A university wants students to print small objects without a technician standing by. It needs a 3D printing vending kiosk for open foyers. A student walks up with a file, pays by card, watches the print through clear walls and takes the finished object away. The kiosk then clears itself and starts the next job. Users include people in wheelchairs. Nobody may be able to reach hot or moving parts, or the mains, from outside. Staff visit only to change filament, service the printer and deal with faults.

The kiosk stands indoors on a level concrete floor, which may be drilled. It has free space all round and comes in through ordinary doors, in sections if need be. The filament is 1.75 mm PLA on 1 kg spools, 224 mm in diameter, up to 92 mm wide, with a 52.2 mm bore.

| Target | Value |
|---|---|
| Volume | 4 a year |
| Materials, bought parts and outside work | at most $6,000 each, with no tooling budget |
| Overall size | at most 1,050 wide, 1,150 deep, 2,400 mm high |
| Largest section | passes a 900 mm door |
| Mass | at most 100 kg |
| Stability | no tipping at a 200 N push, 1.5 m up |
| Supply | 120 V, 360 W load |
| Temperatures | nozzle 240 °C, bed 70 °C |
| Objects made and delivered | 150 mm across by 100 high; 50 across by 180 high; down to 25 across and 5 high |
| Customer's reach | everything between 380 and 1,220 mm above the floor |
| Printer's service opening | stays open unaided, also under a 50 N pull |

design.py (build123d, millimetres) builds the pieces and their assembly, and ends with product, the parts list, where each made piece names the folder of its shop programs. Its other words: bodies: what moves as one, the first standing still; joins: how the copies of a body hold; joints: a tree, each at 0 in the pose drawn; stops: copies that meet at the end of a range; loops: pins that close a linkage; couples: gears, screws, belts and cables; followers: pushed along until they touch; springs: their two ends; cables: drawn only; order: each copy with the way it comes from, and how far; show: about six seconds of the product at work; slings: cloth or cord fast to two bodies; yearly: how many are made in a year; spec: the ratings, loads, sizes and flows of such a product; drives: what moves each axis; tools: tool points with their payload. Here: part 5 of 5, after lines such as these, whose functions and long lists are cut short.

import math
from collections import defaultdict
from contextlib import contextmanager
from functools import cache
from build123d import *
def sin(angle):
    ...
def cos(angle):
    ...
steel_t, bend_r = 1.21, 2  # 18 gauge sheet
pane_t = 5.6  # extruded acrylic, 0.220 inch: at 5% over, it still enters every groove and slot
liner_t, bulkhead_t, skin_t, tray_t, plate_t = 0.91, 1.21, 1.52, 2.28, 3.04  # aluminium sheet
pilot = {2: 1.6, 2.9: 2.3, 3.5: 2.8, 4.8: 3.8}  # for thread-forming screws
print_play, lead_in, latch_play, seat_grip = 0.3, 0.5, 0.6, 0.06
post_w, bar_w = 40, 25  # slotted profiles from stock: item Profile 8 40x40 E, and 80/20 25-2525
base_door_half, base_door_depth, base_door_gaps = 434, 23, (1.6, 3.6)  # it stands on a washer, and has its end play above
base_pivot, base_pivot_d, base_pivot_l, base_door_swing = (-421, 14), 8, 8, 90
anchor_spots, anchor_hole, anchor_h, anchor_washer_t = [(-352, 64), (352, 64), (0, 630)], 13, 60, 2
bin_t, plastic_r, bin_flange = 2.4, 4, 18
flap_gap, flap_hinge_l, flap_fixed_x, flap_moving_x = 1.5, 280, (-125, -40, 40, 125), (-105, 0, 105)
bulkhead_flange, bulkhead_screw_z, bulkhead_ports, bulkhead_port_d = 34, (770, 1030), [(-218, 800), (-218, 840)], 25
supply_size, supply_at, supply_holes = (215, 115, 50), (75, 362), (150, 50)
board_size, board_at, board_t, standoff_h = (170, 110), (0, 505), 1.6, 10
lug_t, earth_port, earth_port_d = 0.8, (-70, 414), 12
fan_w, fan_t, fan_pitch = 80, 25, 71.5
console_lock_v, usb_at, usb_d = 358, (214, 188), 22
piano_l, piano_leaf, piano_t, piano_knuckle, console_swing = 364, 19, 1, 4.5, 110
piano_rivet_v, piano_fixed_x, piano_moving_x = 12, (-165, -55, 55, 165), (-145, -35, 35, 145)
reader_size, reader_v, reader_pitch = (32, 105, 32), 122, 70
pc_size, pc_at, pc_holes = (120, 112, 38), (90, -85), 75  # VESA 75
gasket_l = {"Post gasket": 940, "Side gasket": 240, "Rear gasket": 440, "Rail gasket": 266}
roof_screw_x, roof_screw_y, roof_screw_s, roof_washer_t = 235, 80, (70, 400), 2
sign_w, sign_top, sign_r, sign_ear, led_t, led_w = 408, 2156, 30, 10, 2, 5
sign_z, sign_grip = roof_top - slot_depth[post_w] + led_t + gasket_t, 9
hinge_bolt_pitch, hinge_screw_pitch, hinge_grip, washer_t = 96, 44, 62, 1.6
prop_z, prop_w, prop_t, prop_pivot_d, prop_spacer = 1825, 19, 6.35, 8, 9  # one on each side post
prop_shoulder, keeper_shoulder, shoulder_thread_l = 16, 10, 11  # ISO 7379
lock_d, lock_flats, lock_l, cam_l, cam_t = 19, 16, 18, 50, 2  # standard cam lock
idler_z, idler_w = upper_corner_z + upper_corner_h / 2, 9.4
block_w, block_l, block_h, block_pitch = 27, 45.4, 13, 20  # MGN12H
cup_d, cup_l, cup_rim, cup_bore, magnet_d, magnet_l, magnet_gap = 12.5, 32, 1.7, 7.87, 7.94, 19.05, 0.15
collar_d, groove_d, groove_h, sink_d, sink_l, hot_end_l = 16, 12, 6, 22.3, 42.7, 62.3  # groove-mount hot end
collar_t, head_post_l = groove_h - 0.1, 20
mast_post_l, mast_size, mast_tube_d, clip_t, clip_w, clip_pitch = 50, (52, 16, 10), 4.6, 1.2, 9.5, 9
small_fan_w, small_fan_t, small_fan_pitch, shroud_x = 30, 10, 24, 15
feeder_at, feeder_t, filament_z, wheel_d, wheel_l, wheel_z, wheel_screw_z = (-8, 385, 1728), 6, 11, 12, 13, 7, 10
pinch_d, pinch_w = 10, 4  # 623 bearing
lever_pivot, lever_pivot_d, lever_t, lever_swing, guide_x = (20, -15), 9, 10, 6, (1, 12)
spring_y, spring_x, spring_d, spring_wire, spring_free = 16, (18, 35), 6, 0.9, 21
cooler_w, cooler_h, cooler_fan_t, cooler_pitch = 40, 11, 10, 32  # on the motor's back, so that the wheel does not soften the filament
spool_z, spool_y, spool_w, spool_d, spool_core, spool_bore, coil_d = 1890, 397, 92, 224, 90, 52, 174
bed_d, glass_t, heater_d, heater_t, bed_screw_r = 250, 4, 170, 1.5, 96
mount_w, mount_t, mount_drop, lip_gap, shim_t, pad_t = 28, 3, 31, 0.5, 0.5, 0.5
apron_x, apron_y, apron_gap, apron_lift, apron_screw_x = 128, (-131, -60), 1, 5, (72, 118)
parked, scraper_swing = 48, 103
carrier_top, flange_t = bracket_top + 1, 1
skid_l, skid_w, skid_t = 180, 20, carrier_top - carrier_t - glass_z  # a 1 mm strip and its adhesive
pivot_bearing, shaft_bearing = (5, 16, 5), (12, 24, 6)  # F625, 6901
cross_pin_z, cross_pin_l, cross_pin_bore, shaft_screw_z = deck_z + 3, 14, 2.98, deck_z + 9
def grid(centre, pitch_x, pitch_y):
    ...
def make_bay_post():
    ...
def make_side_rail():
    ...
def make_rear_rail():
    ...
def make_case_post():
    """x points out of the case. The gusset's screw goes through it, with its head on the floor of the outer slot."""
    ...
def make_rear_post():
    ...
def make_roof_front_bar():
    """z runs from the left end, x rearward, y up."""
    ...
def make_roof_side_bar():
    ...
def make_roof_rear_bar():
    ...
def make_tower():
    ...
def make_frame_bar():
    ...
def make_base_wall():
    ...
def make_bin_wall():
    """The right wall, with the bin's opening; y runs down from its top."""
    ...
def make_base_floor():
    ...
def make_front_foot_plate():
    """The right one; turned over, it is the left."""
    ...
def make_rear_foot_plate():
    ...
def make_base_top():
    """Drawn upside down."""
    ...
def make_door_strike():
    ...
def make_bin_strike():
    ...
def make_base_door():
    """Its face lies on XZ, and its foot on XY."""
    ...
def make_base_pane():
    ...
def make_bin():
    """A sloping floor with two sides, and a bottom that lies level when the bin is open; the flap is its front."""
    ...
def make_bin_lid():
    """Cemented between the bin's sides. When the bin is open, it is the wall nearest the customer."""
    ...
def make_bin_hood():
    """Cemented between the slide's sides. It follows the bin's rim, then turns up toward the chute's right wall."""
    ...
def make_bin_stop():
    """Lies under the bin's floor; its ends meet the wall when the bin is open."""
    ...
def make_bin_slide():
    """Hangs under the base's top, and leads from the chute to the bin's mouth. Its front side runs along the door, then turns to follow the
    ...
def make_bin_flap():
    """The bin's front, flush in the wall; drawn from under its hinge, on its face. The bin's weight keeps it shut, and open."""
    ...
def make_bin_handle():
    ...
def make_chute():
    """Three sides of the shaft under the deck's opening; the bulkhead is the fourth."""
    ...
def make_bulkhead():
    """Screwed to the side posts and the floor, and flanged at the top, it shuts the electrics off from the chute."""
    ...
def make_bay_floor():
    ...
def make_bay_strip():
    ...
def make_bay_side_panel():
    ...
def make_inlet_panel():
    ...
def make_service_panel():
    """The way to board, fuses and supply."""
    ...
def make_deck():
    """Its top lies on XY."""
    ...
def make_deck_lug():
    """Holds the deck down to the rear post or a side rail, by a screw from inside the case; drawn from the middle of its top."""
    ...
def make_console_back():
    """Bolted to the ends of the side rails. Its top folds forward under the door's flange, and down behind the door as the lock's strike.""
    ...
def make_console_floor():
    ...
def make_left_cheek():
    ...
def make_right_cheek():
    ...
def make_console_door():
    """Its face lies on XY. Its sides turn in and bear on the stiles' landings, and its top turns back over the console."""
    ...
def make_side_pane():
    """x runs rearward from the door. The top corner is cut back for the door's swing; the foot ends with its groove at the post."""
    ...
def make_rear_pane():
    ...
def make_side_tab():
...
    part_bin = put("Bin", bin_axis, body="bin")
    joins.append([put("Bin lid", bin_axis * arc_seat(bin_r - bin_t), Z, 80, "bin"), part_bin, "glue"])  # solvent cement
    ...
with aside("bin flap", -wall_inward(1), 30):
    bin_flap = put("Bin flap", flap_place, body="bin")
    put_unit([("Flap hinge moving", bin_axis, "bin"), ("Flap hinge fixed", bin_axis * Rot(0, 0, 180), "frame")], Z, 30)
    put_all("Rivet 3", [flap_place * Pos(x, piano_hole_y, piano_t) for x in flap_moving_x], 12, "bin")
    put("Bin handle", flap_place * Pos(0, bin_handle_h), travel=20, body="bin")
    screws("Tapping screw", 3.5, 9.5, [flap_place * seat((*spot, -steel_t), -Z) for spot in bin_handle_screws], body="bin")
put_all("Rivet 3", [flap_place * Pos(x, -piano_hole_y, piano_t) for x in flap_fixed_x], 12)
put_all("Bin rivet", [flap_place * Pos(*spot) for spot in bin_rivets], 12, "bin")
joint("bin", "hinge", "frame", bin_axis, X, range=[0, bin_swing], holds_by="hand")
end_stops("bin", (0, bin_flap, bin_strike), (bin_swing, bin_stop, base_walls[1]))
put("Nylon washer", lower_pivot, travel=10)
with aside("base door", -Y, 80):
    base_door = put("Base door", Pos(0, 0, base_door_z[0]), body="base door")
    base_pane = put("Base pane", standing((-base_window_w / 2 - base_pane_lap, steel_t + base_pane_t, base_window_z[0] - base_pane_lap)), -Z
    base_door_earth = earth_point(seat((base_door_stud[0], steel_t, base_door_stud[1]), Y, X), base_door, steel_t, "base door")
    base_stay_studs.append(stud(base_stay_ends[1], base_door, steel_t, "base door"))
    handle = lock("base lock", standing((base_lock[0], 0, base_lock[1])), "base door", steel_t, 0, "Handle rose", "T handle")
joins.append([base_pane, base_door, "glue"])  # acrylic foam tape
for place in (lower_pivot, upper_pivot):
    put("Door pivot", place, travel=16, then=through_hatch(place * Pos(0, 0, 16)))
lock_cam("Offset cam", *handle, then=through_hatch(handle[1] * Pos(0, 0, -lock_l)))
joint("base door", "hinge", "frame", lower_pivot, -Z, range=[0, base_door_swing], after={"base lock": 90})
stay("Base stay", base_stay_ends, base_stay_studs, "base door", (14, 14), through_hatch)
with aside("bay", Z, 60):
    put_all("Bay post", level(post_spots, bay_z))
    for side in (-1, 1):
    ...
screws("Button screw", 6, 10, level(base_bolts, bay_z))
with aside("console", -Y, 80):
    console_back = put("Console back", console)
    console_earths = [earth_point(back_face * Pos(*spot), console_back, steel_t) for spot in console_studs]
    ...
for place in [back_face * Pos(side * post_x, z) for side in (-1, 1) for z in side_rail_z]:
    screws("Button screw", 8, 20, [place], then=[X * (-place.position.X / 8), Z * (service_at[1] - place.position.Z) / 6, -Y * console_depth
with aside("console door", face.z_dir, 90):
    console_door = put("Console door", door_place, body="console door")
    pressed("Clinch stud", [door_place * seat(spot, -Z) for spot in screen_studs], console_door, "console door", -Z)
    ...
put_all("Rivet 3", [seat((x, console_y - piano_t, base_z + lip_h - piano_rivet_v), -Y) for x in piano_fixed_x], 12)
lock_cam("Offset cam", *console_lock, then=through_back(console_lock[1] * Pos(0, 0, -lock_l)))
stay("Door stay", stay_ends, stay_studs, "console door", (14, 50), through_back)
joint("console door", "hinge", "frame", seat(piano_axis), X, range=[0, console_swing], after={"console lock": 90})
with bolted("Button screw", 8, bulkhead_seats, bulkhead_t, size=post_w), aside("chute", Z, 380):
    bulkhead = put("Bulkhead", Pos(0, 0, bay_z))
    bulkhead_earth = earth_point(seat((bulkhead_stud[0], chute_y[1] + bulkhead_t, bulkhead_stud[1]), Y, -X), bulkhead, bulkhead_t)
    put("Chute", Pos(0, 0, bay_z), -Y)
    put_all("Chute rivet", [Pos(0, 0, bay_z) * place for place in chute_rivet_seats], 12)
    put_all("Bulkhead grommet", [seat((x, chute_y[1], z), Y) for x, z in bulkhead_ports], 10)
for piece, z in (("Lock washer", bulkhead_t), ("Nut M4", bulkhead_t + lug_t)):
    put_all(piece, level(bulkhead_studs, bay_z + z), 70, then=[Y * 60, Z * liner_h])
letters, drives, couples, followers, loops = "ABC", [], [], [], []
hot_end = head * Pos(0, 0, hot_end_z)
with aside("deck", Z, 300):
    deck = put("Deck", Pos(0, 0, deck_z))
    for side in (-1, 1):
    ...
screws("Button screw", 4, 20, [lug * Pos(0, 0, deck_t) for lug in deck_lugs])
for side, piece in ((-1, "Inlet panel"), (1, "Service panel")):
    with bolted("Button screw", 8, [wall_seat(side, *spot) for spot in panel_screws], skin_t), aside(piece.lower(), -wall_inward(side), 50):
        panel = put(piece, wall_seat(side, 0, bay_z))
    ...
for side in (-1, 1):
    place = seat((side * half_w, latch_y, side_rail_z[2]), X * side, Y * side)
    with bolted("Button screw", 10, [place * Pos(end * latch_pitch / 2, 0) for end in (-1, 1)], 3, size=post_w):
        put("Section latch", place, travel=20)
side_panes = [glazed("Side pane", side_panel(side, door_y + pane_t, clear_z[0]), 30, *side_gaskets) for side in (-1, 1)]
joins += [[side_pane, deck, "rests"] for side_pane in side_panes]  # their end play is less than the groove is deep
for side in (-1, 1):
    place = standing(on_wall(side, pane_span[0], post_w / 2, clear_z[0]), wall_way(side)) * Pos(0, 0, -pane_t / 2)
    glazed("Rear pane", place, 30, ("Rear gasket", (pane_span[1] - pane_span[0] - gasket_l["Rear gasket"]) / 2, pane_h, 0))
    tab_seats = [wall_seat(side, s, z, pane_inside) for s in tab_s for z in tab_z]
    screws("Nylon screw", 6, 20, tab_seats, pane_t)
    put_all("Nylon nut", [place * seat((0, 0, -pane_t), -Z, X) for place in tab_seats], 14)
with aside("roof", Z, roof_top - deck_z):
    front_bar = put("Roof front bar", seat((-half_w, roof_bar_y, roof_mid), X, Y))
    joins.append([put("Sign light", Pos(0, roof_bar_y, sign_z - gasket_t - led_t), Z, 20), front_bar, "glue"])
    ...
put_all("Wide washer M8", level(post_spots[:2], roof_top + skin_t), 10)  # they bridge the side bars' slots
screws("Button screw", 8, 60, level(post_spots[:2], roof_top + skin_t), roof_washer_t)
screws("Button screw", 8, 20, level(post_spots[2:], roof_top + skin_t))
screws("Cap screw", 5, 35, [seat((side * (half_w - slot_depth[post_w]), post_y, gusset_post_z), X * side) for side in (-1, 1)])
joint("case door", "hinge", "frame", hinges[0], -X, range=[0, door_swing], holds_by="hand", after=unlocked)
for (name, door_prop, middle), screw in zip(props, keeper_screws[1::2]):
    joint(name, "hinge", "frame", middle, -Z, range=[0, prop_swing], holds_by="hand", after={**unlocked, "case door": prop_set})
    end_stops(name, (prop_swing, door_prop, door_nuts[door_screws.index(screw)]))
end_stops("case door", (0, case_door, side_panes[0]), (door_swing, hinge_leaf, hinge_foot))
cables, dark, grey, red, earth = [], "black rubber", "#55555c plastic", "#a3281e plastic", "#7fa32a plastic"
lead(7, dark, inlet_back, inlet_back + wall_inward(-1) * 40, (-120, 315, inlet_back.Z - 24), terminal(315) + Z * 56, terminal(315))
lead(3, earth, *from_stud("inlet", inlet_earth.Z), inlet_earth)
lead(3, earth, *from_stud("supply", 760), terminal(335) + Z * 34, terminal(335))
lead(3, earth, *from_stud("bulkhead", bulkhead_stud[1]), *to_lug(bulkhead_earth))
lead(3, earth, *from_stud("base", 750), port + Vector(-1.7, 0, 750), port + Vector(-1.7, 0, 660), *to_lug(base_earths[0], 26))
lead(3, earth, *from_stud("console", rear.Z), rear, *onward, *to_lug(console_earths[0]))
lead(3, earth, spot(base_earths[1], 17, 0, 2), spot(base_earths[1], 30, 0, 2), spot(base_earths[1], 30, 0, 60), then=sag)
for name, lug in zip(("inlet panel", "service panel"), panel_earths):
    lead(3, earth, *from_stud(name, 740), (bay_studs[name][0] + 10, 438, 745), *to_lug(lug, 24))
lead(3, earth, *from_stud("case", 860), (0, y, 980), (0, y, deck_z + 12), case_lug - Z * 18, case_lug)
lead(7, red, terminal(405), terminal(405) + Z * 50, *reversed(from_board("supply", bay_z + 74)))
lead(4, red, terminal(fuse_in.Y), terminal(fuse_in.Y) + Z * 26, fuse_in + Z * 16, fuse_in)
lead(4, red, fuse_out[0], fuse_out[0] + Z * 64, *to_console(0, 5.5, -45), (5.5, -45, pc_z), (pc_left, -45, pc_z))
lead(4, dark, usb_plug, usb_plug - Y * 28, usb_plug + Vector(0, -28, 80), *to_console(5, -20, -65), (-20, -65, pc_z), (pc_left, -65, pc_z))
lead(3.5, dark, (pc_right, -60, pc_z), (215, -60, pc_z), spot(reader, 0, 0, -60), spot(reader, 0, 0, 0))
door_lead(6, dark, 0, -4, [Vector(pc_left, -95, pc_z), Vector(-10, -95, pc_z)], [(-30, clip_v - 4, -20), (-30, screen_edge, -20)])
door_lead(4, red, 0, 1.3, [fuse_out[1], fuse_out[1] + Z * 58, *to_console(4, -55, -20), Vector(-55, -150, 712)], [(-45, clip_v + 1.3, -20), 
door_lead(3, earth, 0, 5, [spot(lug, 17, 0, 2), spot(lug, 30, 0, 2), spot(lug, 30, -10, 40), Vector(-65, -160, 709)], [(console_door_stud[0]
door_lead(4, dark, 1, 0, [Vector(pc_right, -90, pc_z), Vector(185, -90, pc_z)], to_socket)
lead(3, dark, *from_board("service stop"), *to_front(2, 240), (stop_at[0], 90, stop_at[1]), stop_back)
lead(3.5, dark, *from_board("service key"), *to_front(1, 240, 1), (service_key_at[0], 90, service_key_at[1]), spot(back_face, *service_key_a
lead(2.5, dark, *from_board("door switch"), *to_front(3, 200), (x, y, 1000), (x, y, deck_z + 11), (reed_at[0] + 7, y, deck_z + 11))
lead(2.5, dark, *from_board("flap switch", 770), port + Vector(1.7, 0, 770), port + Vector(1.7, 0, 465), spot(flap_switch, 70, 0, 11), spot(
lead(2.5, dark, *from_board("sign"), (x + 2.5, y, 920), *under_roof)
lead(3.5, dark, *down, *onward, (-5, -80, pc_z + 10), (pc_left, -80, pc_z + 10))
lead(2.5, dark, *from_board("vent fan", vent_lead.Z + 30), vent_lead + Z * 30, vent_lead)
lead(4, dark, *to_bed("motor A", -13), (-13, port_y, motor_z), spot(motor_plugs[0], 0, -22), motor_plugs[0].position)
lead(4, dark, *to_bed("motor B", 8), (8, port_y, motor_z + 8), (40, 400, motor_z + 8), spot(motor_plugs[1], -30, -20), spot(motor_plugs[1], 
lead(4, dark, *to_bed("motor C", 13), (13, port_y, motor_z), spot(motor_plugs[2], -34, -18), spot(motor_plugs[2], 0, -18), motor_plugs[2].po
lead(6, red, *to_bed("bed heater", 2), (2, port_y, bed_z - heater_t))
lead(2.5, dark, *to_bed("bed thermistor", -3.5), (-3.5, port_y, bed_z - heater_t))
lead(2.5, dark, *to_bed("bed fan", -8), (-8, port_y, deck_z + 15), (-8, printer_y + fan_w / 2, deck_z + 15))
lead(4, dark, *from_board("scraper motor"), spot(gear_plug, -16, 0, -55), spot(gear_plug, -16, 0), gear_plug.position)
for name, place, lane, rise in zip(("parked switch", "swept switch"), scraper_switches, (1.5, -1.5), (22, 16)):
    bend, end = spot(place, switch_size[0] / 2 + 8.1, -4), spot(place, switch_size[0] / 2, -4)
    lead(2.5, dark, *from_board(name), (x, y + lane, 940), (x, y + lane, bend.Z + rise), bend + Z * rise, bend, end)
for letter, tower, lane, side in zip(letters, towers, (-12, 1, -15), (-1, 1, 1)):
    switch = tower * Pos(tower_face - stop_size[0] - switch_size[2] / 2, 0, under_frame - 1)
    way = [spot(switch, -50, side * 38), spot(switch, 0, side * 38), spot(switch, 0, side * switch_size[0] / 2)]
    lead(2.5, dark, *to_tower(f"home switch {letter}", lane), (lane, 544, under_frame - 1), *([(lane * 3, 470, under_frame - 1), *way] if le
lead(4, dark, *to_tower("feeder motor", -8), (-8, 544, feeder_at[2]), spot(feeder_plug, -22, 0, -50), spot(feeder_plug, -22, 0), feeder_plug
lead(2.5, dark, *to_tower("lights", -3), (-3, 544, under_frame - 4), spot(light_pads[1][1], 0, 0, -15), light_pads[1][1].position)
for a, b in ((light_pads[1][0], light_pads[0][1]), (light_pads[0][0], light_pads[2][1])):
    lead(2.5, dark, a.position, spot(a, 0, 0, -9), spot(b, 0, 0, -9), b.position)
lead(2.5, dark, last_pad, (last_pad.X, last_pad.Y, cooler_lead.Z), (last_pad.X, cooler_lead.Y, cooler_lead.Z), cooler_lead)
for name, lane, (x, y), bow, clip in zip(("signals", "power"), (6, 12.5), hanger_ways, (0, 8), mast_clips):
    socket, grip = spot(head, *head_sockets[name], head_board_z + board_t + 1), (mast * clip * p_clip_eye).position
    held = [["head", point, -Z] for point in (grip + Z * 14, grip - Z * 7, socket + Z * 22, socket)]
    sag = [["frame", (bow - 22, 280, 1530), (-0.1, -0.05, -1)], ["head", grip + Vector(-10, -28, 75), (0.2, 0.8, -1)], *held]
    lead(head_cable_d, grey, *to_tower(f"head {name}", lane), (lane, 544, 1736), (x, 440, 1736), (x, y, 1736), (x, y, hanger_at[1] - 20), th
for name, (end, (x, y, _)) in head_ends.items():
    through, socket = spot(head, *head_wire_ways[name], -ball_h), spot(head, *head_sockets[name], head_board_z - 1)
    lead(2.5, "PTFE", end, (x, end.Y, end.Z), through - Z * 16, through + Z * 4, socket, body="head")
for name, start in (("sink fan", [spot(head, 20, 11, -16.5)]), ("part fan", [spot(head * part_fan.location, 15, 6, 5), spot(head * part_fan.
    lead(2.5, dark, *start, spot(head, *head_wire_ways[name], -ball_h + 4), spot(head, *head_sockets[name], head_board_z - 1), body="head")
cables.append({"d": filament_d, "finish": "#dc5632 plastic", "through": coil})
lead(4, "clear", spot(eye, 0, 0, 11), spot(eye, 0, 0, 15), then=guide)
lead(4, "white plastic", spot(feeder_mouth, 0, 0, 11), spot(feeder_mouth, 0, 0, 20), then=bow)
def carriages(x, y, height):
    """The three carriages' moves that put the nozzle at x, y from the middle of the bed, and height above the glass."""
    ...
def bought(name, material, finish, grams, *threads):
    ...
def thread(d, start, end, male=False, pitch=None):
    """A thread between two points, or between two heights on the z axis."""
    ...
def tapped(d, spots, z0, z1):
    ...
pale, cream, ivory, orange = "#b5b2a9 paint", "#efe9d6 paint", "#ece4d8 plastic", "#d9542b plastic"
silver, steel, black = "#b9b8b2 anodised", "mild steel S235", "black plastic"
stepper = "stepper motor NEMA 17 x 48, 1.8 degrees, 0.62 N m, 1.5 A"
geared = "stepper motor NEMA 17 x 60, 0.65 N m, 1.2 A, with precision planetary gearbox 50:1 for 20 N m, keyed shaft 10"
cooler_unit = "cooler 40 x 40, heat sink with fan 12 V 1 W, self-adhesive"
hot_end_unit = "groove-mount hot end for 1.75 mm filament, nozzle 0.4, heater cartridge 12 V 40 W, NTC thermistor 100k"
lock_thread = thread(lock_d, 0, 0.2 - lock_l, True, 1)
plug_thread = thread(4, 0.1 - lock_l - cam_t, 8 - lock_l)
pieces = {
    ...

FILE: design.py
    "Sign gasket": bought(f"clear U gasket for slot 8 and 5.6 mm panels, {sign_w + 2 * sign_ear} long", "silicone", "clear", 14),
    **{f"{piece} {part} ring": {"bought": f"BEARING {size}"} for piece, size in (("Shaft bearing", 6901), ("Spool bearing", 608), ("Pinch bearing", 623)) for part in ("inner", "outer")},
    "Pivot bearing inner ring": bought("flanged ball bearing F625-ZZ", "bearing steel 100Cr6", "steel", 1.4),
    "Pivot bearing outer ring": bought("flanged ball bearing F625-ZZ", "bearing steel 100Cr6", "steel", 4),
    "Insert M3": {"bought": "INSERT M3x4"},
    "Insert M4": {"bought": "INSERT M4x6"},
    "Insert M5": {"bought": "INSERT M5x7"},
    "Insert M6": {"bought": "INSERT M6x6"},
    "Standoff": {"bought": f"STANDOFF M3x{standoff_h}"},
    "Clinch stud": {"bought": "STUD M4x12"},
    "Rivet 3": {"bought": f"RIVET 3x{steel_t + piano_t}"},
    "Rivet 4": {"bought": f"RIVET 4x{2 * steel_t}"},
    "Bin rivet": {"bought": f"RIVET 4x{steel_t + bin_t:.2f}"},
    "Chute rivet": {"bought": f"RIVET 4x{liner_t + bulkhead_t:.2f}"},
    "Clinch nut": {"bought": "CLINCH M5"},
    "Nylon washer": {"bought": "NYLON M8"},
    "Nylon nut": {"bought": "ISO4032 M6", "finish": "white plastic", "material": "PA6"},
    "Stop nut": {"bought": "ISO7040 M5"},
    "Washer M5": {"bought": "ISO7089 M5"},
    "Washer M6": {"bought": "ISO7089 M6", "finish": "blackened steel"},
    "Washer M10": {"bought": "ISO7089 M10"},
    "Axle nut": {"bought": "ISO7040 M8"},
    "Cross pin": bought(f"hardened dowel pin ISO 8734 3x{cross_pin_l}", "bearing steel 100Cr6", "steel", 0.8),
    "Pinch pin": {"bought": f"ISO2338 3x{lever_t}"},
    "Magnet": {"bought": f"MAGNET {magnet_d}x{magnet_l}"},  # neodymium N52: at least 15 N on the ball
    "Wide washer": bought("wide washer DIN 9021 M4", steel, "zinc steel", 0.8),
    "Wide washer M6": bought("wide washer DIN 9021 M6", steel, "zinc steel", 2.8),
    "Wide washer M8": bought("wide washer DIN 9021 M8", steel, "zinc steel", 6.2),
    "Pivot shim": bought("shim ring DIN 988 5x8x0.5", steel, "steel", 0.12),
    "Bed shim": bought("shim ring DIN 988 3x6x0.5", steel, "steel", 0.08),
    "Trip screw": bought("thread-forming hexagon screw DIN 7500 D M3x10", steel, "zinc steel", 0.9, thread(3, 0, -10, True, -0.5)),
    "Prop pivot": bought(f"shoulder screw ISO 7379 8 x {prop_shoulder}, M6, 12.9", "alloy steel 42CrMo4", "blackened steel", 14, thread(6, 0, -shoulder_thread_l, True)),
    "Keeper pin": bought(f"shoulder screw ISO 7379 8 x {keeper_shoulder}, M6, 12.9", "alloy steel 42CrMo4", "blackened steel", 12, thread(6, 0, -shoulder_thread_l, True)),
    "Keeper insert": bought("flanged heat-set insert M6, short", "brass C360", "brass", 1.7, thread(6, 1, -pane_t)),
    "Prop spacer": bought(f"nylon spacer 16 x 8.2 x {prop_spacer}", "PA6", "white plastic", 1.5),
    "Apron spacer": bought(f"spacer sleeve 12 x 5.3 x {apron_lift}", "aluminium 6061-T6", "aluminium", 1.2),
    "Blade skid": bought(f"self-adhesive nylon wear strip {skid_w} x 1", "PA6", "white plastic", 5),
    "Floor anchor": bought("wedge anchor M10 for concrete, from the floor up", steel, "zinc steel", 37, thread(10, 0, anchor_h, True)),
    "Weld nut M6": bought("weld nut DIN 929 M6", steel, "steel", 3.2, thread(6, 0, 5)),
    "Weld nut M10": bought("weld nut DIN 929 M10", steel, "steel", 11, thread(10, 0, 8)),
    "Lock nut": bought("nut M19x1 for cam lock", "brass C360", "chrome", 3.5, thread(lock_d, 0, 3, pitch=1)),
    "Panel nut": bought("panel nut M22x1.5", "PA6", black, 1, thread(usb_d, 0, 4, pitch=1.5)),
    "Levelling foot": bought("levelling foot 40 mm, M10, rubber sole", steel, "zinc steel", 80, thread(10, 18, 50, True)),
    "Door pivot": bought(f"low-head shoulder screw 8 x {base_pivot_l}, M6", steel, "zinc steel", 9, thread(6, 0, -9, True)),
    "Lock housing": bought("cam lock 19 mm, keyed alike", "zinc", "chrome", 32, lock_thread),
    "Lock plug": bought("cam lock 19 mm, keyed alike", "zinc", "chrome", 22, plug_thread),
    "Handle rose": bought("locking T-handle, quarter turn", "zinc", "chrome", 120, lock_thread),
    "T handle": bought("locking T-handle, quarter turn", "zinc", "chrome", 130, plug_thread),
    "Straight cam": bought("straight lock cam 50 mm", steel, "zinc steel", 14),
    "Offset cam": bought("offset lock cam 50 mm", steel, "zinc steel", 16),
    "Section latch": bought("butterfly draw latch", steel, "zinc steel", 110),
    "Piano fixed": bought("piano hinge 38 x 364", "stainless steel 304", pale, 70),
    "Piano moving": bought("piano hinge 38 x 364", "stainless steel 304", pale, 60),
    "Flap hinge fixed": bought("piano hinge 38 x 280", "stainless steel 304", pale, 54),
    "Flap hinge moving": bought("piano hinge 38 x 280", "stainless steel 304", pale, 46),
    "Door stay": bought("braided polyester cord lanyard with eyelets", "fabric", "black fabric", 5),
    "Base stay": bought("braided polyester cord lanyard with eyelets, long", "fabric", "black fabric", 8),
    "Earth lug": bought("crimp earth lug M4", "copper", "tin", 1.5),
    "Lock washer": bought("serrated lock washer DIN 6798 M4", "spring steel", "zinc steel", 0.2),
    "Grommet": bought("rubber grommet for a 12 mm hole", "rubber EPDM", "black rubber", 1),
    "Bulkhead grommet": bought("rubber grommet for a 25 mm hole", "rubber EPDM", "black rubber", 2),
    "Lead bush": bought("push-in cable bush for a 5 mm hole", "PA6", black, 0.2),
    "Edge trim": bought("rubber edge trim for 1.2 mm sheet, with steel clip core", "rubber EPDM", "black rubber", 12),
    "Console fuse": bought("covered blade fuse holder 32 V with 5 A fuse", "PA6", black, 16),
    "Screen": bought("open-frame touch monitor 15.6 inch, 12 V 12 W", "ABS", "#77777c plastic", 2000),
    "Screen glass": bought("open-frame touch monitor 15.6 inch, 12 V 12 W", "glass", "#fbfbff plastic", 270),
    "USB socket": bought("panel-mount USB A socket, M22", "PA6", black, 18, thread(usb_d, 0, -20, True, 1.5)),
    "Service stop": bought("latching mushroom stop switch 22 mm, normally closed, 3 A", "PA6", "red plastic", 35, thread(usb_d, 0, -20, True, 1.5)),
    "Service key": bought("key switch 22 mm, two normally open contacts, 3 A, key held when on", "zinc", "chrome", 45, thread(usb_d, 0, -20, True, 1.5)),
    "Cable clip": bought("self-adhesive cable clip 20 x 20", "PA6", black, 1.2),
    "Card reader": bought("USB magnetic stripe card reader, 5 V", "ABS", black, 110, *tapped(3, [(0, -reader_pitch / 2), (0, reader_pitch / 2)], 0, 8)),
    "Camera": bought("USB camera 5 V 1 W with wide lens, in a wedge housing", "ABS", black, 25),
    "Computer": bought("mini PC 12 V 30 W, with its own fan", "aluminium 6061-T6", "dark grey paint", 550, *tapped(4, grid((0, 0), pc_holes, pc_holes), 0, 7)),
    "Power supply": bought("enclosed power supply 120 V to 12 V 30 A, with terminal cover and fan", "aluminium 5052-H32", "aluminium", 800, *tapped(4, grid((0, 0), *supply_holes), 0, 6)),
    "Mains inlet": bought("mains inlet IEC C14 250 V with switch, 6.3 A fuse and insulating boot", "PA6-GF30 V0", black, 40),
    "Fan": bought("fan 80 mm 12 V 2 W", "PBT-GF30", black, 75),
    "Head fan": bought("fan 30 mm 12 V 1 W", "PBT-GF30", "#8a867e plastic", 6),
    "Cooler sink": bought(cooler_unit, "aluminium 6063-T6", "aluminium", 19),
    "Cooler fan": bought(cooler_unit, "PBT-GF30", black, 14),
    "Sign light": bought("blue LED strip 12 V 4 W, self-adhesive", "silicone", "#6f78ff plastic", 9),
    "Light strip": bought("white LED strip 12 V 3 W, self-adhesive", "silicone", "white plastic", 4),
    "Door switch": bought("magnetic reed door switch 12 V 0.5 A", "ABS", ivory, 4),
    "Door magnet": bought("actuating magnet for reed switch, self-adhesive", "ABS", ivory, 4),
    "Motor": bought(stepper, "electrical steel M400-50A", "dark grey paint", 350, *tapped(3, motor_holes, 0, -4.5)),
    "Motor shaft": bought(stepper, "stainless steel 303", "steel", 10),
    "Gear motor": bought(geared, "steel C45", "dark grey paint", 880, *tapped(3, gearbox_holes, 0, -8)),
    "Gear motor shaft": bought(geared, "alloy steel 42CrMo4", "steel", 29),
    "Pulley": bought("timing pulley GT2, 20 teeth, bore 5", "aluminium 6061-T6", "aluminium", 6, thread(3, (0, 8, -pulley_face / 2 - pulley_hub / 2), (0, 2.5, -pulley_face / 2 - pulley_hub / 2))),
    "Idler": bought("idler pulley GT2, 20 teeth, on two ball bearings, bore 5", "aluminium 6061-T6", "aluminium", 3),
    "Idler hub": bought("idler pulley GT2, 20 teeth, on two ball bearings, bore 5", "bearing steel 100Cr6", "steel", 1.3),
    "Belt": bought("timing belt GT2, 6 mm, glass cord", "rubber CR", "black rubber", 10),
    "Rail": bought("linear guide MGN12H, 400 long", "bearing steel 100Cr6", "blackened steel", 260),
    "Rail block": bought("linear guide MGN12H, 400 long", "bearing steel 100Cr6", "steel", 54, *tapped(3, grid((0, 0), block_pitch, block_pitch), block_h, block_h - 4)),
    "End switch": bought("micro switch D2F, 30 V 0.1 A", "PBT-GF30", black, 0.5),
    "Switch plunger": bought("micro switch D2F, 30 V 0.1 A", "acetal (POM)", "white plastic", 0.02),
    "Ball stud": bought("ball stud 10 mm, M4, magnetic chrome steel", "bearing steel 100Cr6", "chrome", 6, thread(4, 0, -6, True)),
    "Heat sink": bought(hot_end_unit, "aluminium 6061-T6", "aluminium", 17, thread(6, 0, -coupling_l - 2)),
    "Heat break": bought(hot_end_unit, "stainless steel 303", "stainless steel", 5),
    "Heater block": bought(hot_end_unit, "aluminium 6061-T6", "aluminium", 8),
    "Nozzle": bought(hot_end_unit, "brass C360", "brass", 2.8),
    "Heater cartridge": bought(hot_end_unit, "stainless steel 304", "stainless steel", 3),
    "Thermistor": bought(hot_end_unit, "copper", "copper", 0.7),
    "Board post": bought("hexagon spacer M3 x 20, male and female", "aluminium 6061-T6", "aluminium", 1.1, thread(3, 0, -5.5, True), thread(3, head_post_l, head_post_l - 7)),
    "Mast post": bought(f"hexagon spacer M3 x {mast_post_l}, male and female", "aluminium 6061-T6", "aluminium", 2.9, thread(3, 0, -5.5, True), thread(3, mast_post_l, mast_post_l - 7)),
    "P-clip": bought("nylon P-clip for 5.5 mm cable", "PA6", black, 0.6),
    "Tube coupling": bought("push-in coupling PC4-M6 for 4 mm tube", "brass C360", "brass", 4.5, thread(6, 0, -coupling_l, True)),
    "Spool": bought("spool of PLA filament 1.75 mm, 1 kg", "PC", "clear", 300),
    "Filament coil": bought("spool of PLA filament 1.75 mm, 1 kg", "PLA", "#dc5632 plastic", 1000),
    "Bed heater": bought("silicone heating pad 12 V 120 W, self-adhesive, with NTC thermistor and thermal fuse", "silicone", "#b5522d plastic", 55),
    "Bed pad": bought("heat-conducting silicone pad 250 x 0.5", "silicone", "#b8b8b4 plastic", 45),
    "Bed glass": bought("borosilicate glass disc 250 x 4, ground edge", "glass", "clear", 440),
}

if __name__ == "__main__":
    assembly = Compound(
        children=[
            places["Base floor"][0] * make_base_floor(),  # Base floor-1
            *[place * make_front_foot_plate() for place in places["Front foot plate"]],  # Front foot plate
            places["Rear foot plate"][0] * make_rear_foot_plate(),  # Rear foot plate-1
            places["Base wall"][0] * make_base_wall(),  # Base wall-1
            places["Bin wall"][0] * make_bin_wall(),  # Bin wall-1
            places["Door strike"][0] * make_door_strike(),  # Door strike-1
            places["Bin strike"][0] * make_bin_strike(),  # Bin strike-1
            places["Base top"][0] * make_base_top(),  # Base top-1
            places["Base door"][0] * make_base_door(),  # Base door-1
            places["Base pane"][0] * make_base_pane(),  # Base pane-1
            *[place * make_bay_post() for place in places["Bay post"]],  # Bay post
            *[place * make_side_rail() for place in places["Side rail"]],  # Side rail
            *[place * make_bay_strip() for place in places["Bay strip"]],  # Bay strip
            *[place * make_bay_side_panel() for place in places["Bay side panel"]],  # Bay side panel
            *[place * make_rear_rail() for place in places["Rear rail"]],  # Rear rail
            places["Bay floor"][0] * make_bay_floor(),  # Bay floor-1
            places["Control board"][0] * make_control_board(),  # Control board-1
            *[place * make_deck_lug() for place in places["Deck lug"]],  # Deck lug
            places["Bin"][0] * make_bin(),  # Bin-1
            places["Bin lid"][0] * make_bin_lid(),  # Bin lid-1
            places["Bin stop"][0] * make_bin_stop(),  # Bin stop-1
            places["Bin slide"][0] * make_bin_slide(),  # Bin slide-1
            places["Bin hood"][0] * make_bin_hood(),  # Bin hood-1
            places["Bin flap"][0] * make_bin_flap(),  # Bin flap-1
            places["Bin handle"][0] * make_bin_handle(),  # Bin handle-1
            places["Inlet panel"][0] * make_inlet_panel(),  # Inlet panel-1
            places["Service panel"][0] * make_service_panel(),  # Service panel-1
            places["Console back"][0] * make_console_back(),  # Console back-1
            places["Console floor"][0] * make_console_floor(),  # Console floor-1
            places["Left cheek"][0] * make_left_cheek(),  # Left cheek-1
            places["Right cheek"][0] * make_right_cheek(),  # Right cheek-1
            places["Console door"][0] * make_console_door(),  # Console door-1
            places["Deck"][0] * make_deck(),  # Deck-1
            places["Scraper shaft"][0] * make_scraper_shaft(),  # Scraper shaft-1
            *[place * make_lower_corner() for place in places["Lower corner"]],  # Lower corner
            *[place * make_frame_bar() for place in places["Frame bar"]],  # Frame bar
            *[place * make_skirt() for place in places["Skirt"]],  # Skirt
            *[place * make_tower() for place in places["Tower"]],  # Tower
            *[place * make_end_stop() for place in places["End stop"]],  # End stop
            *[place * make_carriage() for place in places["Carriage"]],  # Carriage
            *[place * make_upper_corner() for place in places["Upper corner"]],  # Upper corner
            *[place * make_cable_hook() for place in places["Cable hook"]],  # Cable hook
            *[place * make_belt_clamp() for place in places["Belt clamp"]],  # Belt clamp
            *[place * make_bed_mount() for place in places["Bed mount"]],  # Bed mount
            places["Left apron"][0] * make_left_apron(),  # Left apron-1
            places["Right apron"][0] * make_right_apron(),  # Right apron-1
            places["Scraper bracket"][0] * make_scraper_bracket(),  # Scraper bracket-1
            places["Bed plate"][0] * make_bed_plate(),  # Bed plate-1
            places["Blade carrier"][0] * make_blade_carrier(),  # Blade carrier-1
            places["Blade"][0] * make_blade(),  # Blade-1
            places["Blade fence"][0] * make_blade_fence(),  # Blade fence-1
            places["Scraper crank"][0] * make_scraper_crank(),  # Scraper crank-1
            places["Scraper follower"][0] * make_scraper_follower(),  # Scraper follower-1
            places["Feed wheel"][0] * make_feed_wheel(),  # Feed wheel-1
            places["Feeder body"][0] * make_feeder_body(),  # Feeder body-1
            places["Feeder lever"][0] * make_feeder_lever(),  # Feeder lever-1
            places["Feeder spring"][0] * make_feeder_spring(),  # Feeder spring-1
            places["Feeder bridge"][0] * make_feeder_bridge(),  # Feeder bridge-1
            places["Cable hanger"][0] * make_cable_hanger(),  # Cable hanger-1
            places["Spool stand"][0] * make_spool_stand(),  # Spool stand-1
            places["Spool hub"][0] * make_spool_hub(),  # Spool hub-1
            places["Hub spacer"][0] * make_hub_spacer(),  # Hub spacer-1
            places["Stand spacer"][0] * make_stand_spacer(),  # Stand spacer-1
            *[place * make_rod_tube() for place in places["Rod tube"]],  # Rod tube
            *[place * make_rod_cup() for place in places["Rod cup"]],  # Rod cup
            places["Effector"][0] * make_effector(),  # Effector-1
            places["Collar"][0] * make_collar(),  # Collar-1
            places["Head board"][0] * make_head_board(),  # Head board-1
            places["Cable mast"][0] * make_cable_mast(),  # Cable mast-1
            places["Chute"][0] * make_chute(),  # Chute-1
            places["Bulkhead"][0] * make_bulkhead(),  # Bulkhead-1
            *[place * make_case_post() for place in places["Case post"]],  # Case post
            places["Rear post"][0] * make_rear_post(),  # Rear post-1
            *[place * make_door_prop() for place in places["Door prop"]],  # Door prop
            *[place * make_prop_keeper() for place in places["Prop keeper"]],  # Prop keeper
            *[place * make_side_tab() for place in places["Side tab"]],  # Side tab
            *[place * make_rear_tab() for place in places["Rear tab"]],  # Rear tab
            *[place * make_side_pane() for place in places["Side pane"]],  # Side pane
            *[place * make_rear_pane() for place in places["Rear pane"]],  # Rear pane
            places["Roof front bar"][0] * make_roof_front_bar(),  # Roof front bar-1
            places["Sign"][0] * make_sign(),  # Sign-1
            *[place * make_roof_side_bar() for place in places["Roof side bar"]],  # Roof side bar
            *[place * make_roof_rear_bar() for place in places["Roof rear bar"]],  # Roof rear bar
            places["Roof cover"][0] * make_roof_cover(),  # Roof cover-1
            *[place * make_roof_corner() for place in places["Roof corner"]],  # Roof corner
            *[place * make_post_gusset() for place in places["Post gusset"]],  # Post gusset
            *[place * make_hinge_foot() for place in places["Hinge foot"]],  # Hinge foot
            *[place * make_hinge_leaf() for place in places["Hinge leaf"]],  # Hinge leaf
            places["Case door"][0] * make_case_door(),  # Case door-1
            places["Door frame"][0] * make_door_frame(),  # Door frame-1
            *[place * make_nut(10, 17, 8) for place in places["Weld nut M10"]],  # Weld nut M10
            *[place * make_nut(6, 11, 5) for place in places["Weld nut M6"]],  # Weld nut M6
            *[place * make_stud() for place in places["Clinch stud"]],  # Clinch stud
            *[place * make_ring(8, 4.3, 0, lug_t) for place in places["Lock washer"]],  # Lock washer
            *[place * make_earth_lug() for place in places["Earth lug"]],  # Earth lug
            *[place * make_nut(4) for place in places["Nut M4"]],  # Nut M4
            *[place * make_levelling_foot() for place in places["Levelling foot"]],  # Levelling foot
            *[place * make_nut(10) for place in places["Nut M10"]],  # Nut M10
            *[place * make_floor_anchor() for place in places["Floor anchor"]],  # Floor anchor
            *[place * make_ring(20, 10.5, 0, anchor_washer_t) for place in places["Washer M10"]],  # Washer M10
            *[place * make_rivet(4, steel_t + bin_t) for place in places["Bin rivet"]],  # Bin rivet
            places["Flap hinge moving"][0] * make_piano_moving(flap_hinge_l, flap_moving_x),  # Flap hinge moving-1
            places["Flap hinge fixed"][0] * make_piano_fixed(flap_hinge_l, flap_fixed_x),  # Flap hinge fixed-1
            places["Nylon washer"][0] * make_ring(16, 8.4, 0, base_door_gaps[0]),  # Nylon washer-1
            places["Handle rose"][0] * make_handle_rose(),  # Handle rose-1
            places["T handle"][0] * make_t_handle(),  # T handle-1
            *[place * make_nut(lock_d, 22, 3) for place in places["Lock nut"]],  # Lock nut
            *[place * make_door_pivot() for place in places["Door pivot"]],  # Door pivot
            *[place * make_lock_cam(lock_l - 2 * steel_t - latch_play) for place in places["Offset cam"]],  # Offset cam
            places["Base stay"][0] * make_base_stay(),  # Base stay-1
            *[place * make_slot_nut(5) for place in places["Slot nut M5"]],  # Slot nut M5
            *[place * make_slot_nut(4, post_w) for place in places["Slot 8 nut M4"]],  # Slot 8 nut M4
            *[place * make_slot_nut(5, post_w) for place in places["Slot 8 nut M5"]],  # Slot 8 nut M5
            *[place * make_slot_nut(6, post_w) for place in places["Slot 8 nut M6"]],  # Slot 8 nut M6
            *[place * make_gasket(gasket_l["Rail gasket"]) for place in places["Rail gasket"]],  # Rail gasket
            *[place * make_gasket(gasket_l["Post gasket"]) for place in places["Post gasket"]],  # Post gasket
            *[place * make_gasket(gasket_l["Side gasket"]) for place in places["Side gasket"]],  # Side gasket
            *[place * make_gasket(gasket_l["Rear gasket"]) for place in places["Rear gasket"]],  # Rear gasket
            places["Sign gasket"][0] * make_gasket(sign_w + 2 * sign_ear, sign_grip),  # Sign gasket-1
            places["Camera"][0] * make_camera(),  # Camera-1
            *[place * make_ring(4.2, 3, 0, standoff_h) for place in places["Standoff"]],  # Standoff
            places["Grommet"][0] * make_grommet(earth_port_d, tray_t),  # Grommet-1
            *[place * make_grommet(bulkhead_port_d, bulkhead_t) for place in places["Bulkhead grommet"]],  # Bulkhead grommet
            places["Console fuse"][0] * make_console_fuse(),  # Console fuse-1
            places["Power supply"][0] * make_power_supply(),  # Power supply-1
            places["Mains inlet"][0] * make_mains_inlet(),  # Mains inlet-1
            *[place * make_nut(3) for place in places["Nut M3"]],  # Nut M3
            *[place * make_fan(fan_w, fan_t, fan_pitch, pilot[4.8]) for place in places["Fan"]],  # Fan
            places["Edge trim"][0] * make_edge_trim(),  # Edge trim-1
            places["Service stop"][0] * make_service_stop(),  # Service stop-1
            places["Service key"][0] * make_service_key(),  # Service key-1
            *[place * make_cable_clip() for place in places["Cable clip"]],  # Cable clip
            *[place * make_nut(usb_d, 26, 4) for place in places["Panel nut"]],  # Panel nut
            *[place * make_rivet(4, 2 * steel_t) for place in places["Rivet 4"]],  # Rivet 4
            *[place * make_rivet(4, liner_t + bulkhead_t) for place in places["Chute rivet"]],  # Chute rivet
            places["Computer"][0] * make_computer(),  # Computer-1
            places["Card reader"][0] * make_card_reader(),  # Card reader-1
            places["Screen"][0] * make_screen(),  # Screen-1

            places["Screen glass"][0] * make_screen_glass(),  # Screen glass-1
            places["USB socket"][0] * make_usb_socket(),  # USB socket-1
            *[place * make_lock_housing() for place in places["Lock housing"]],  # Lock housing
            *[place * make_lock_plug() for place in places["Lock plug"]],  # Lock plug
            places["Piano moving"][0] * make_piano_moving(piano_l, piano_moving_x),  # Piano moving-1
            places["Piano fixed"][0] * make_piano_fixed(piano_l, piano_fixed_x),  # Piano fixed-1
            *[place * make_rivet(3, steel_t + piano_t) for place in places["Rivet 3"]],  # Rivet 3
            places["Door stay"][0] * make_door_stay(),  # Door stay-1
            *[place * make_slot_nut(4) for place in places["Slot nut M4"]],  # Slot nut M4
            places["Gear motor"][0] * make_gear_motor(),  # Gear motor-1
            places["Gear motor shaft"][0] * make_gear_motor_shaft(),  # Gear motor shaft-1
            places["Cross pin"][0] * make_pin(3, cross_pin_l),  # Cross pin-1
            *[place * make_end_switch() for place in places["End switch"]],  # End switch
            *[place * make_switch_plunger() for place in places["Switch plunger"]],  # Switch plunger
            *[place * make_door_switch() for place in places["Door switch"]],  # Door switch
            *[place * make_motor() for place in places["Motor"]],  # Motor
            *[place * make_motor_shaft() for place in places["Motor shaft"]],  # Motor shaft
            *[place * make_pulley() for place in places["Pulley"]],  # Pulley
            *[place * make_slot_nut(3) for place in places["Slot nut M3"]],  # Slot nut M3
            *[place * make_rail() for place in places["Rail"]],  # Rail
            *[place * make_rail_block() for place in places["Rail block"]],  # Rail block
            *[place * make_trip_screw() for place in places["Trip screw"]],  # Trip screw
            *[place * make_ring(5, 4, -6, 0) for place in places["Insert M4"]],  # Insert M4
            *[place * make_ball_stud() for place in places["Ball stud"]],  # Ball stud
            *[place * make_ring(6, 5, -7, 0) for place in places["Insert M5"]],  # Insert M5
            *[place * make_idler() for place in places["Idler"]],  # Idler
            *[place * make_ring(7, 5, -idler_w / 2, idler_w / 2) for place in places["Idler hub"]],  # Idler hub
            *[place * make_nut(5) for place in places["Nut M5"]],  # Nut M5
            *[place * make_light_strip() for place in places["Light strip"]],  # Light strip
            *[place * make_belt() for place in places["Belt"]],  # Belt
            *[place * make_ring(4, 3, -4, 0) for place in places["Insert M3"]],  # Insert M3
            *[place * make_ring(6, 3.1, 0, shim_t) for place in places["Bed shim"]],  # Bed shim
            places["Shaft bearing inner ring"][0] * make_inner_ring(*shaft_bearing),  # Shaft bearing inner ring-1
            places["Shaft bearing outer ring"][0] * make_outer_ring(*shaft_bearing),  # Shaft bearing outer ring-1
            places["Bed heater"][0] * make_disc(heater_d, heater_t),  # Bed heater-1
            places["Bed pad"][0] * make_disc(bed_d, pad_t),  # Bed pad-1
            places["Bed glass"][0] * make_disc(bed_d, glass_t),  # Bed glass-1
            *[place * make_ring(12, 5.3, 0, apron_lift) for place in places["Apron spacer"]],  # Apron spacer
            places["Blade skid"][0] * make_blade_skid(),  # Blade skid-1
            *[place * make_ring(8, 5.05, 0, shim_t) for place in places["Pivot shim"]],  # Pivot shim
            *[place * make_inner_ring(*pivot_bearing) for place in places["Pivot bearing inner ring"]],  # Pivot bearing inner ring
            *[place * make_outer_ring(*pivot_bearing, flange_t) for place in places["Pivot bearing outer ring"]],  # Pivot bearing outer ring
            *[place * make_ring(12, 4.3, 0, 1) for place in places["Wide washer"]],  # Wide washer
            places["Cooler sink"][0] * make_cooler_sink(),  # Cooler sink-1
            places["Cooler fan"][0] * make_fan(cooler_w, cooler_fan_t, cooler_pitch, 3.2),  # Cooler fan-1
            places["Pinch bearing inner ring"][0] * make_inner_ring(3, pinch_d, pinch_w),  # Pinch bearing inner ring-1
            places["Pinch bearing outer ring"][0] * make_outer_ring(3, pinch_d, pinch_w),  # Pinch bearing outer ring-1
            places["Pinch pin"][0] * make_pin(3, lever_t),  # Pinch pin-1
            *[place * make_ring(7, 6, -6, 0) for place in places["Insert M6"]],  # Insert M6
            *[place * make_tube_coupling() for place in places["Tube coupling"]],  # Tube coupling
            places["Spool"][0] * make_spool(),  # Spool-1
            places["Filament coil"][0] * make_ring(coil_d, spool_core, 0, spool_w - 6),  # Filament coil-1
            *[place * make_inner_ring(8, 22, 7) for place in places["Spool bearing inner ring"]],  # Spool bearing inner ring
            *[place * make_outer_ring(8, 22, 7) for place in places["Spool bearing outer ring"]],  # Spool bearing outer ring
            places["Axle nut"][0] * make_stop_nut(8),  # Axle nut-1
            *[place * make_magnet(magnet_d, magnet_l) for place in places["Magnet"]],  # Magnet
            *[place * make_fan(small_fan_w, small_fan_t, small_fan_pitch, 3.2) for place in places["Head fan"]],  # Head fan
            places["Heat sink"][0] * make_heat_sink(),  # Heat sink-1
            places["Heat break"][0] * make_heat_break(),  # Heat break-1
            places["Heater block"][0] * make_heater_block(),  # Heater block-1
            places["Nozzle"][0] * make_nozzle(),  # Nozzle-1
            places["Heater cartridge"][0] * make_cartridge(6, 20),  # Heater cartridge-1
            places["Thermistor"][0] * make_cartridge(3, 15),  # Thermistor-1
            *[place * make_board_post(head_post_l) for place in places["Board post"]],  # Board post
            *[place * make_board_post(mast_post_l) for place in places["Mast post"]],  # Mast post
            *[place * make_p_clip() for place in places["P-clip"]],  # P-clip
            *[place * make_ring(10, 5.3, 0, 1) for place in places["Washer M5"]],  # Washer M5
            *[place * make_ring(18, 6.4, 0, washer_t) for place in places["Wide washer M6"]],  # Wide washer M6
            *[place * make_ring(24, 8.4, 0, roof_washer_t) for place in places["Wide washer M8"]],  # Wide washer M8
            *[place * make_ring(16, 8.2, 0, prop_spacer) for place in places["Prop spacer"]],  # Prop spacer
            *[place * make_prop_pivot(prop_shoulder) for place in places["Prop pivot"]],  # Prop pivot
            *[place * make_prop_pivot(keeper_shoulder) for place in places["Keeper pin"]],  # Keeper pin
            *[place * make_keeper_insert() for place in places["Keeper insert"]],  # Keeper insert
            *[place * make_section_latch() for place in places["Section latch"]],  # Section latch
            places["Sign light"][0] * make_led_strip(sign_w + 2 * sign_ear),  # Sign light-1
            places["Lead bush"][0] * make_lead_bush(),  # Lead bush-1
            *[place * make_clinch_nut() for place in places["Clinch nut"]],  # Clinch nut
            *[place * make_stop_nut(5) for place in places["Stop nut"]],  # Stop nut
            *[place * make_nut(6) for place in places["Nylon nut"]],  # Nylon nut
            *[place * make_door_magnet() for place in places["Door magnet"]],  # Door magnet
            *[place * make_lock_cam(0) for place in places["Straight cam"]],  # Straight cam
            *[place * make_ring(12, 6.4, 0, washer_t) for place in places["Washer M6"]],  # Washer M6
            *[place * make_nut(6) for place in places["Nut M6"]],  # Nut M6
            *[place * make_screw("Button screw", 3, 6) for place in places["Button screw M3x6"]],  # Button screw M3x6
            *[place * make_screw("Button screw", 3, 8) for place in places["Button screw M3x8"]],  # Button screw M3x8
            *[place * make_screw("Button screw", 3, 16) for place in places["Button screw M3x16"]],  # Button screw M3x16
            *[place * make_screw("Button screw", 4, 6) for place in places["Button screw M4x6"]],  # Button screw M4x6
            *[place * make_screw("Button screw", 4, 8) for place in places["Button screw M4x8"]],  # Button screw M4x8
            *[place * make_screw("Button screw", 4, 10) for place in places["Button screw M4x10"]],  # Button screw M4x10
            *[place * make_screw("Button screw", 4, 12) for place in places["Button screw M4x12"]],  # Button screw M4x12
            *[place * make_screw("Button screw", 4, 16) for place in places["Button screw M4x16"]],  # Button screw M4x16
            *[place * make_screw("Button screw", 4, 20) for place in places["Button screw M4x20"]],  # Button screw M4x20
            *[place * make_screw("Button screw", 5, 8) for place in places["Button screw M5x8"]],  # Button screw M5x8
            *[place * make_screw("Button screw", 5, 10) for place in places["Button screw M5x10"]],  # Button screw M5x10
            *[place * make_screw("Button screw", 5, 12) for place in places["Button screw M5x12"]],  # Button screw M5x12
            *[place * make_screw("Button screw", 5, 16) for place in places["Button screw M5x16"]],  # Button screw M5x16
            *[place * make_screw("Button screw", 6, 10) for place in places["Button screw M6x10"]],  # Button screw M6x10
            *[place * make_screw("Button screw", 6, 30) for place in places["Button screw M6x30"]],  # Button screw M6x30
            *[place * make_screw("Button screw", 8, 20) for place in places["Button screw M8x20"]],  # Button screw M8x20
            *[place * make_screw("Button screw", 8, 60) for place in places["Button screw M8x60"]],  # Button screw M8x60
            *[place * make_screw("Cap screw", 3, 6) for place in places["Cap screw M3x6"]],  # Cap screw M3x6
            *[place * make_screw("Cap screw", 3, 8) for place in places["Cap screw M3x8"]],  # Cap screw M3x8
            *[place * make_screw("Cap screw", 3, 10) for place in places["Cap screw M3x10"]],  # Cap screw M3x10
            places["Cap screw M3x30"][0] * make_screw("Cap screw", 3, 30),  # Cap screw M3x30-1
            *[place * make_screw("Cap screw", 5, 12) for place in places["Cap screw M5x12"]],  # Cap screw M5x12
            *[place * make_screw("Cap screw", 5, 30) for place in places["Cap screw M5x30"]],  # Cap screw M5x30
            *[place * make_screw("Cap screw", 5, 35) for place in places["Cap screw M5x35"]],  # Cap screw M5x35
            *[place * make_screw("Cap screw", 5, 70) for place in places["Cap screw M5x70"]],  # Cap screw M5x70
            places["Cap screw M8x130"][0] * make_screw("Cap screw", 8, 130),  # Cap screw M8x130-1
            *[place * make_screw("Countersunk screw", 3, 8) for place in places["Countersunk screw M3x8"]],  # Countersunk screw M3x8
            *[place * make_screw("Countersunk screw", 3, 10) for place in places["Countersunk screw M3x10"]],  # Countersunk screw M3x10
            *[place * make_screw("Countersunk screw", 3, 16) for place in places["Countersunk screw M3x16"]],  # Countersunk screw M3x16
            *[place * make_screw("Countersunk screw", 5, 16) for place in places["Countersunk screw M5x16"]],  # Countersunk screw M5x16
            *[place * make_screw("Countersunk screw", 5, 25) for place in places["Countersunk screw M5x25"]],  # Countersunk screw M5x25
            *[place * make_screw("Countersunk screw", 8, 30) for place in places["Countersunk screw M8x30"]],  # Countersunk screw M8x30
            *[place * make_screw("Nylon screw", 6, 20) for place in places["Nylon screw M6x20"]],  # Nylon screw M6x20
            *[place * make_screw("Nylon screw", 6, 25) for place in places["Nylon screw M6x25"]],  # Nylon screw M6x25
            places["Set screw M3x4"][0] * make_screw("Set screw", 3, 4),  # Set screw M3x4-1
            *[place * make_screw("Set screw", 3, 5) for place in places["Set screw M3x5"]],  # Set screw M3x5
            places["Set screw M4x5"][0] * make_screw("Set screw", 4, 5),  # Set screw M4x5-1
            *[place * make_screw("Set screw", 5, 10) for place in places["Set screw M5x10"]],  # Set screw M5x10
            *[place * make_screw("Tapping screw", 2, 12) for place in places["Tapping screw 2x12"]],  # Tapping screw 2x12
            *[place * make_screw("Tapping screw", 2.9, 13) for place in places["Tapping screw 2.9x13"]],  # Tapping screw 2.9x13
            *[place * make_screw("Tapping screw", 2.9, 16) for place in places["Tapping screw 2.9x16"]],  # Tapping screw 2.9x16
            *[place * make_screw("Tapping screw", 3.5, 9.5) for place in places["Tapping screw 3.5x9.5"]],  # Tapping screw 3.5x9.5
            *[place * make_screw("Tapping screw", 3.5, 16) for place in places["Tapping screw 3.5x16"]],  # Tapping screw 3.5x16
            *[place * make_screw("Tapping screw", 4.8, 22) for place in places["Tapping screw 4.8x22"]],  # Tapping screw 4.8x22
        ]
    )

product = {
    "name": "3D printing vending kiosk with a linear delta printer",
    "yearly": 4,
    "pieces": pieces,
    "bodies": bodies,
    "joins": joins,
    "joints": joints,
    "stops": stops,
    "loops": loops,
    "couples": couples,
    "followers": followers,
    "drives": drives,
    "tools": [{"on": "Nozzle-1", "at": (hot_end * Pos(0, 0, -hot_end_l)).position, "payload_kg": 0.05}],
    "springs": [{"copy": feeder_spring, "from": ["lever", (feeder * Pos(spring_x[0], spring_y, filament_z)).position], "to": ["frame", (feeder * Pos(spring_x[1], spring_y, filament_z)).position]}],
    "slings": slings,
    "cables": cables,
    "order": benches[0],
    "show": [
        {"light": True, "seconds": 0.3},
        *[{"move": {**carriages(60 * cos(angle), 60 * sin(angle), 22), "feed": 60 * k, "spool": -4 * k}, "seconds": 0.4} for k, angle in enumerate(range(-90, 271, 60), 1)],
        {"move": carriages(0, 0, 270), "seconds": 1.2},
        {"move": {"scraper": -scraper_swing}, "seconds": 1.4},
        {"move": {"scraper": 0}, "seconds": 0.8},
        {"move": {f"carriage {letter}": 0 for letter in letters}, "seconds": 1},
    ],
    "spec": {
        "grams": 75000,
        "volts": 120,
        "watts": 360,
        "hot": {"Heater block-1": 240, "Bed heater-1": 70},  # the bed is run for PLA
    },
}
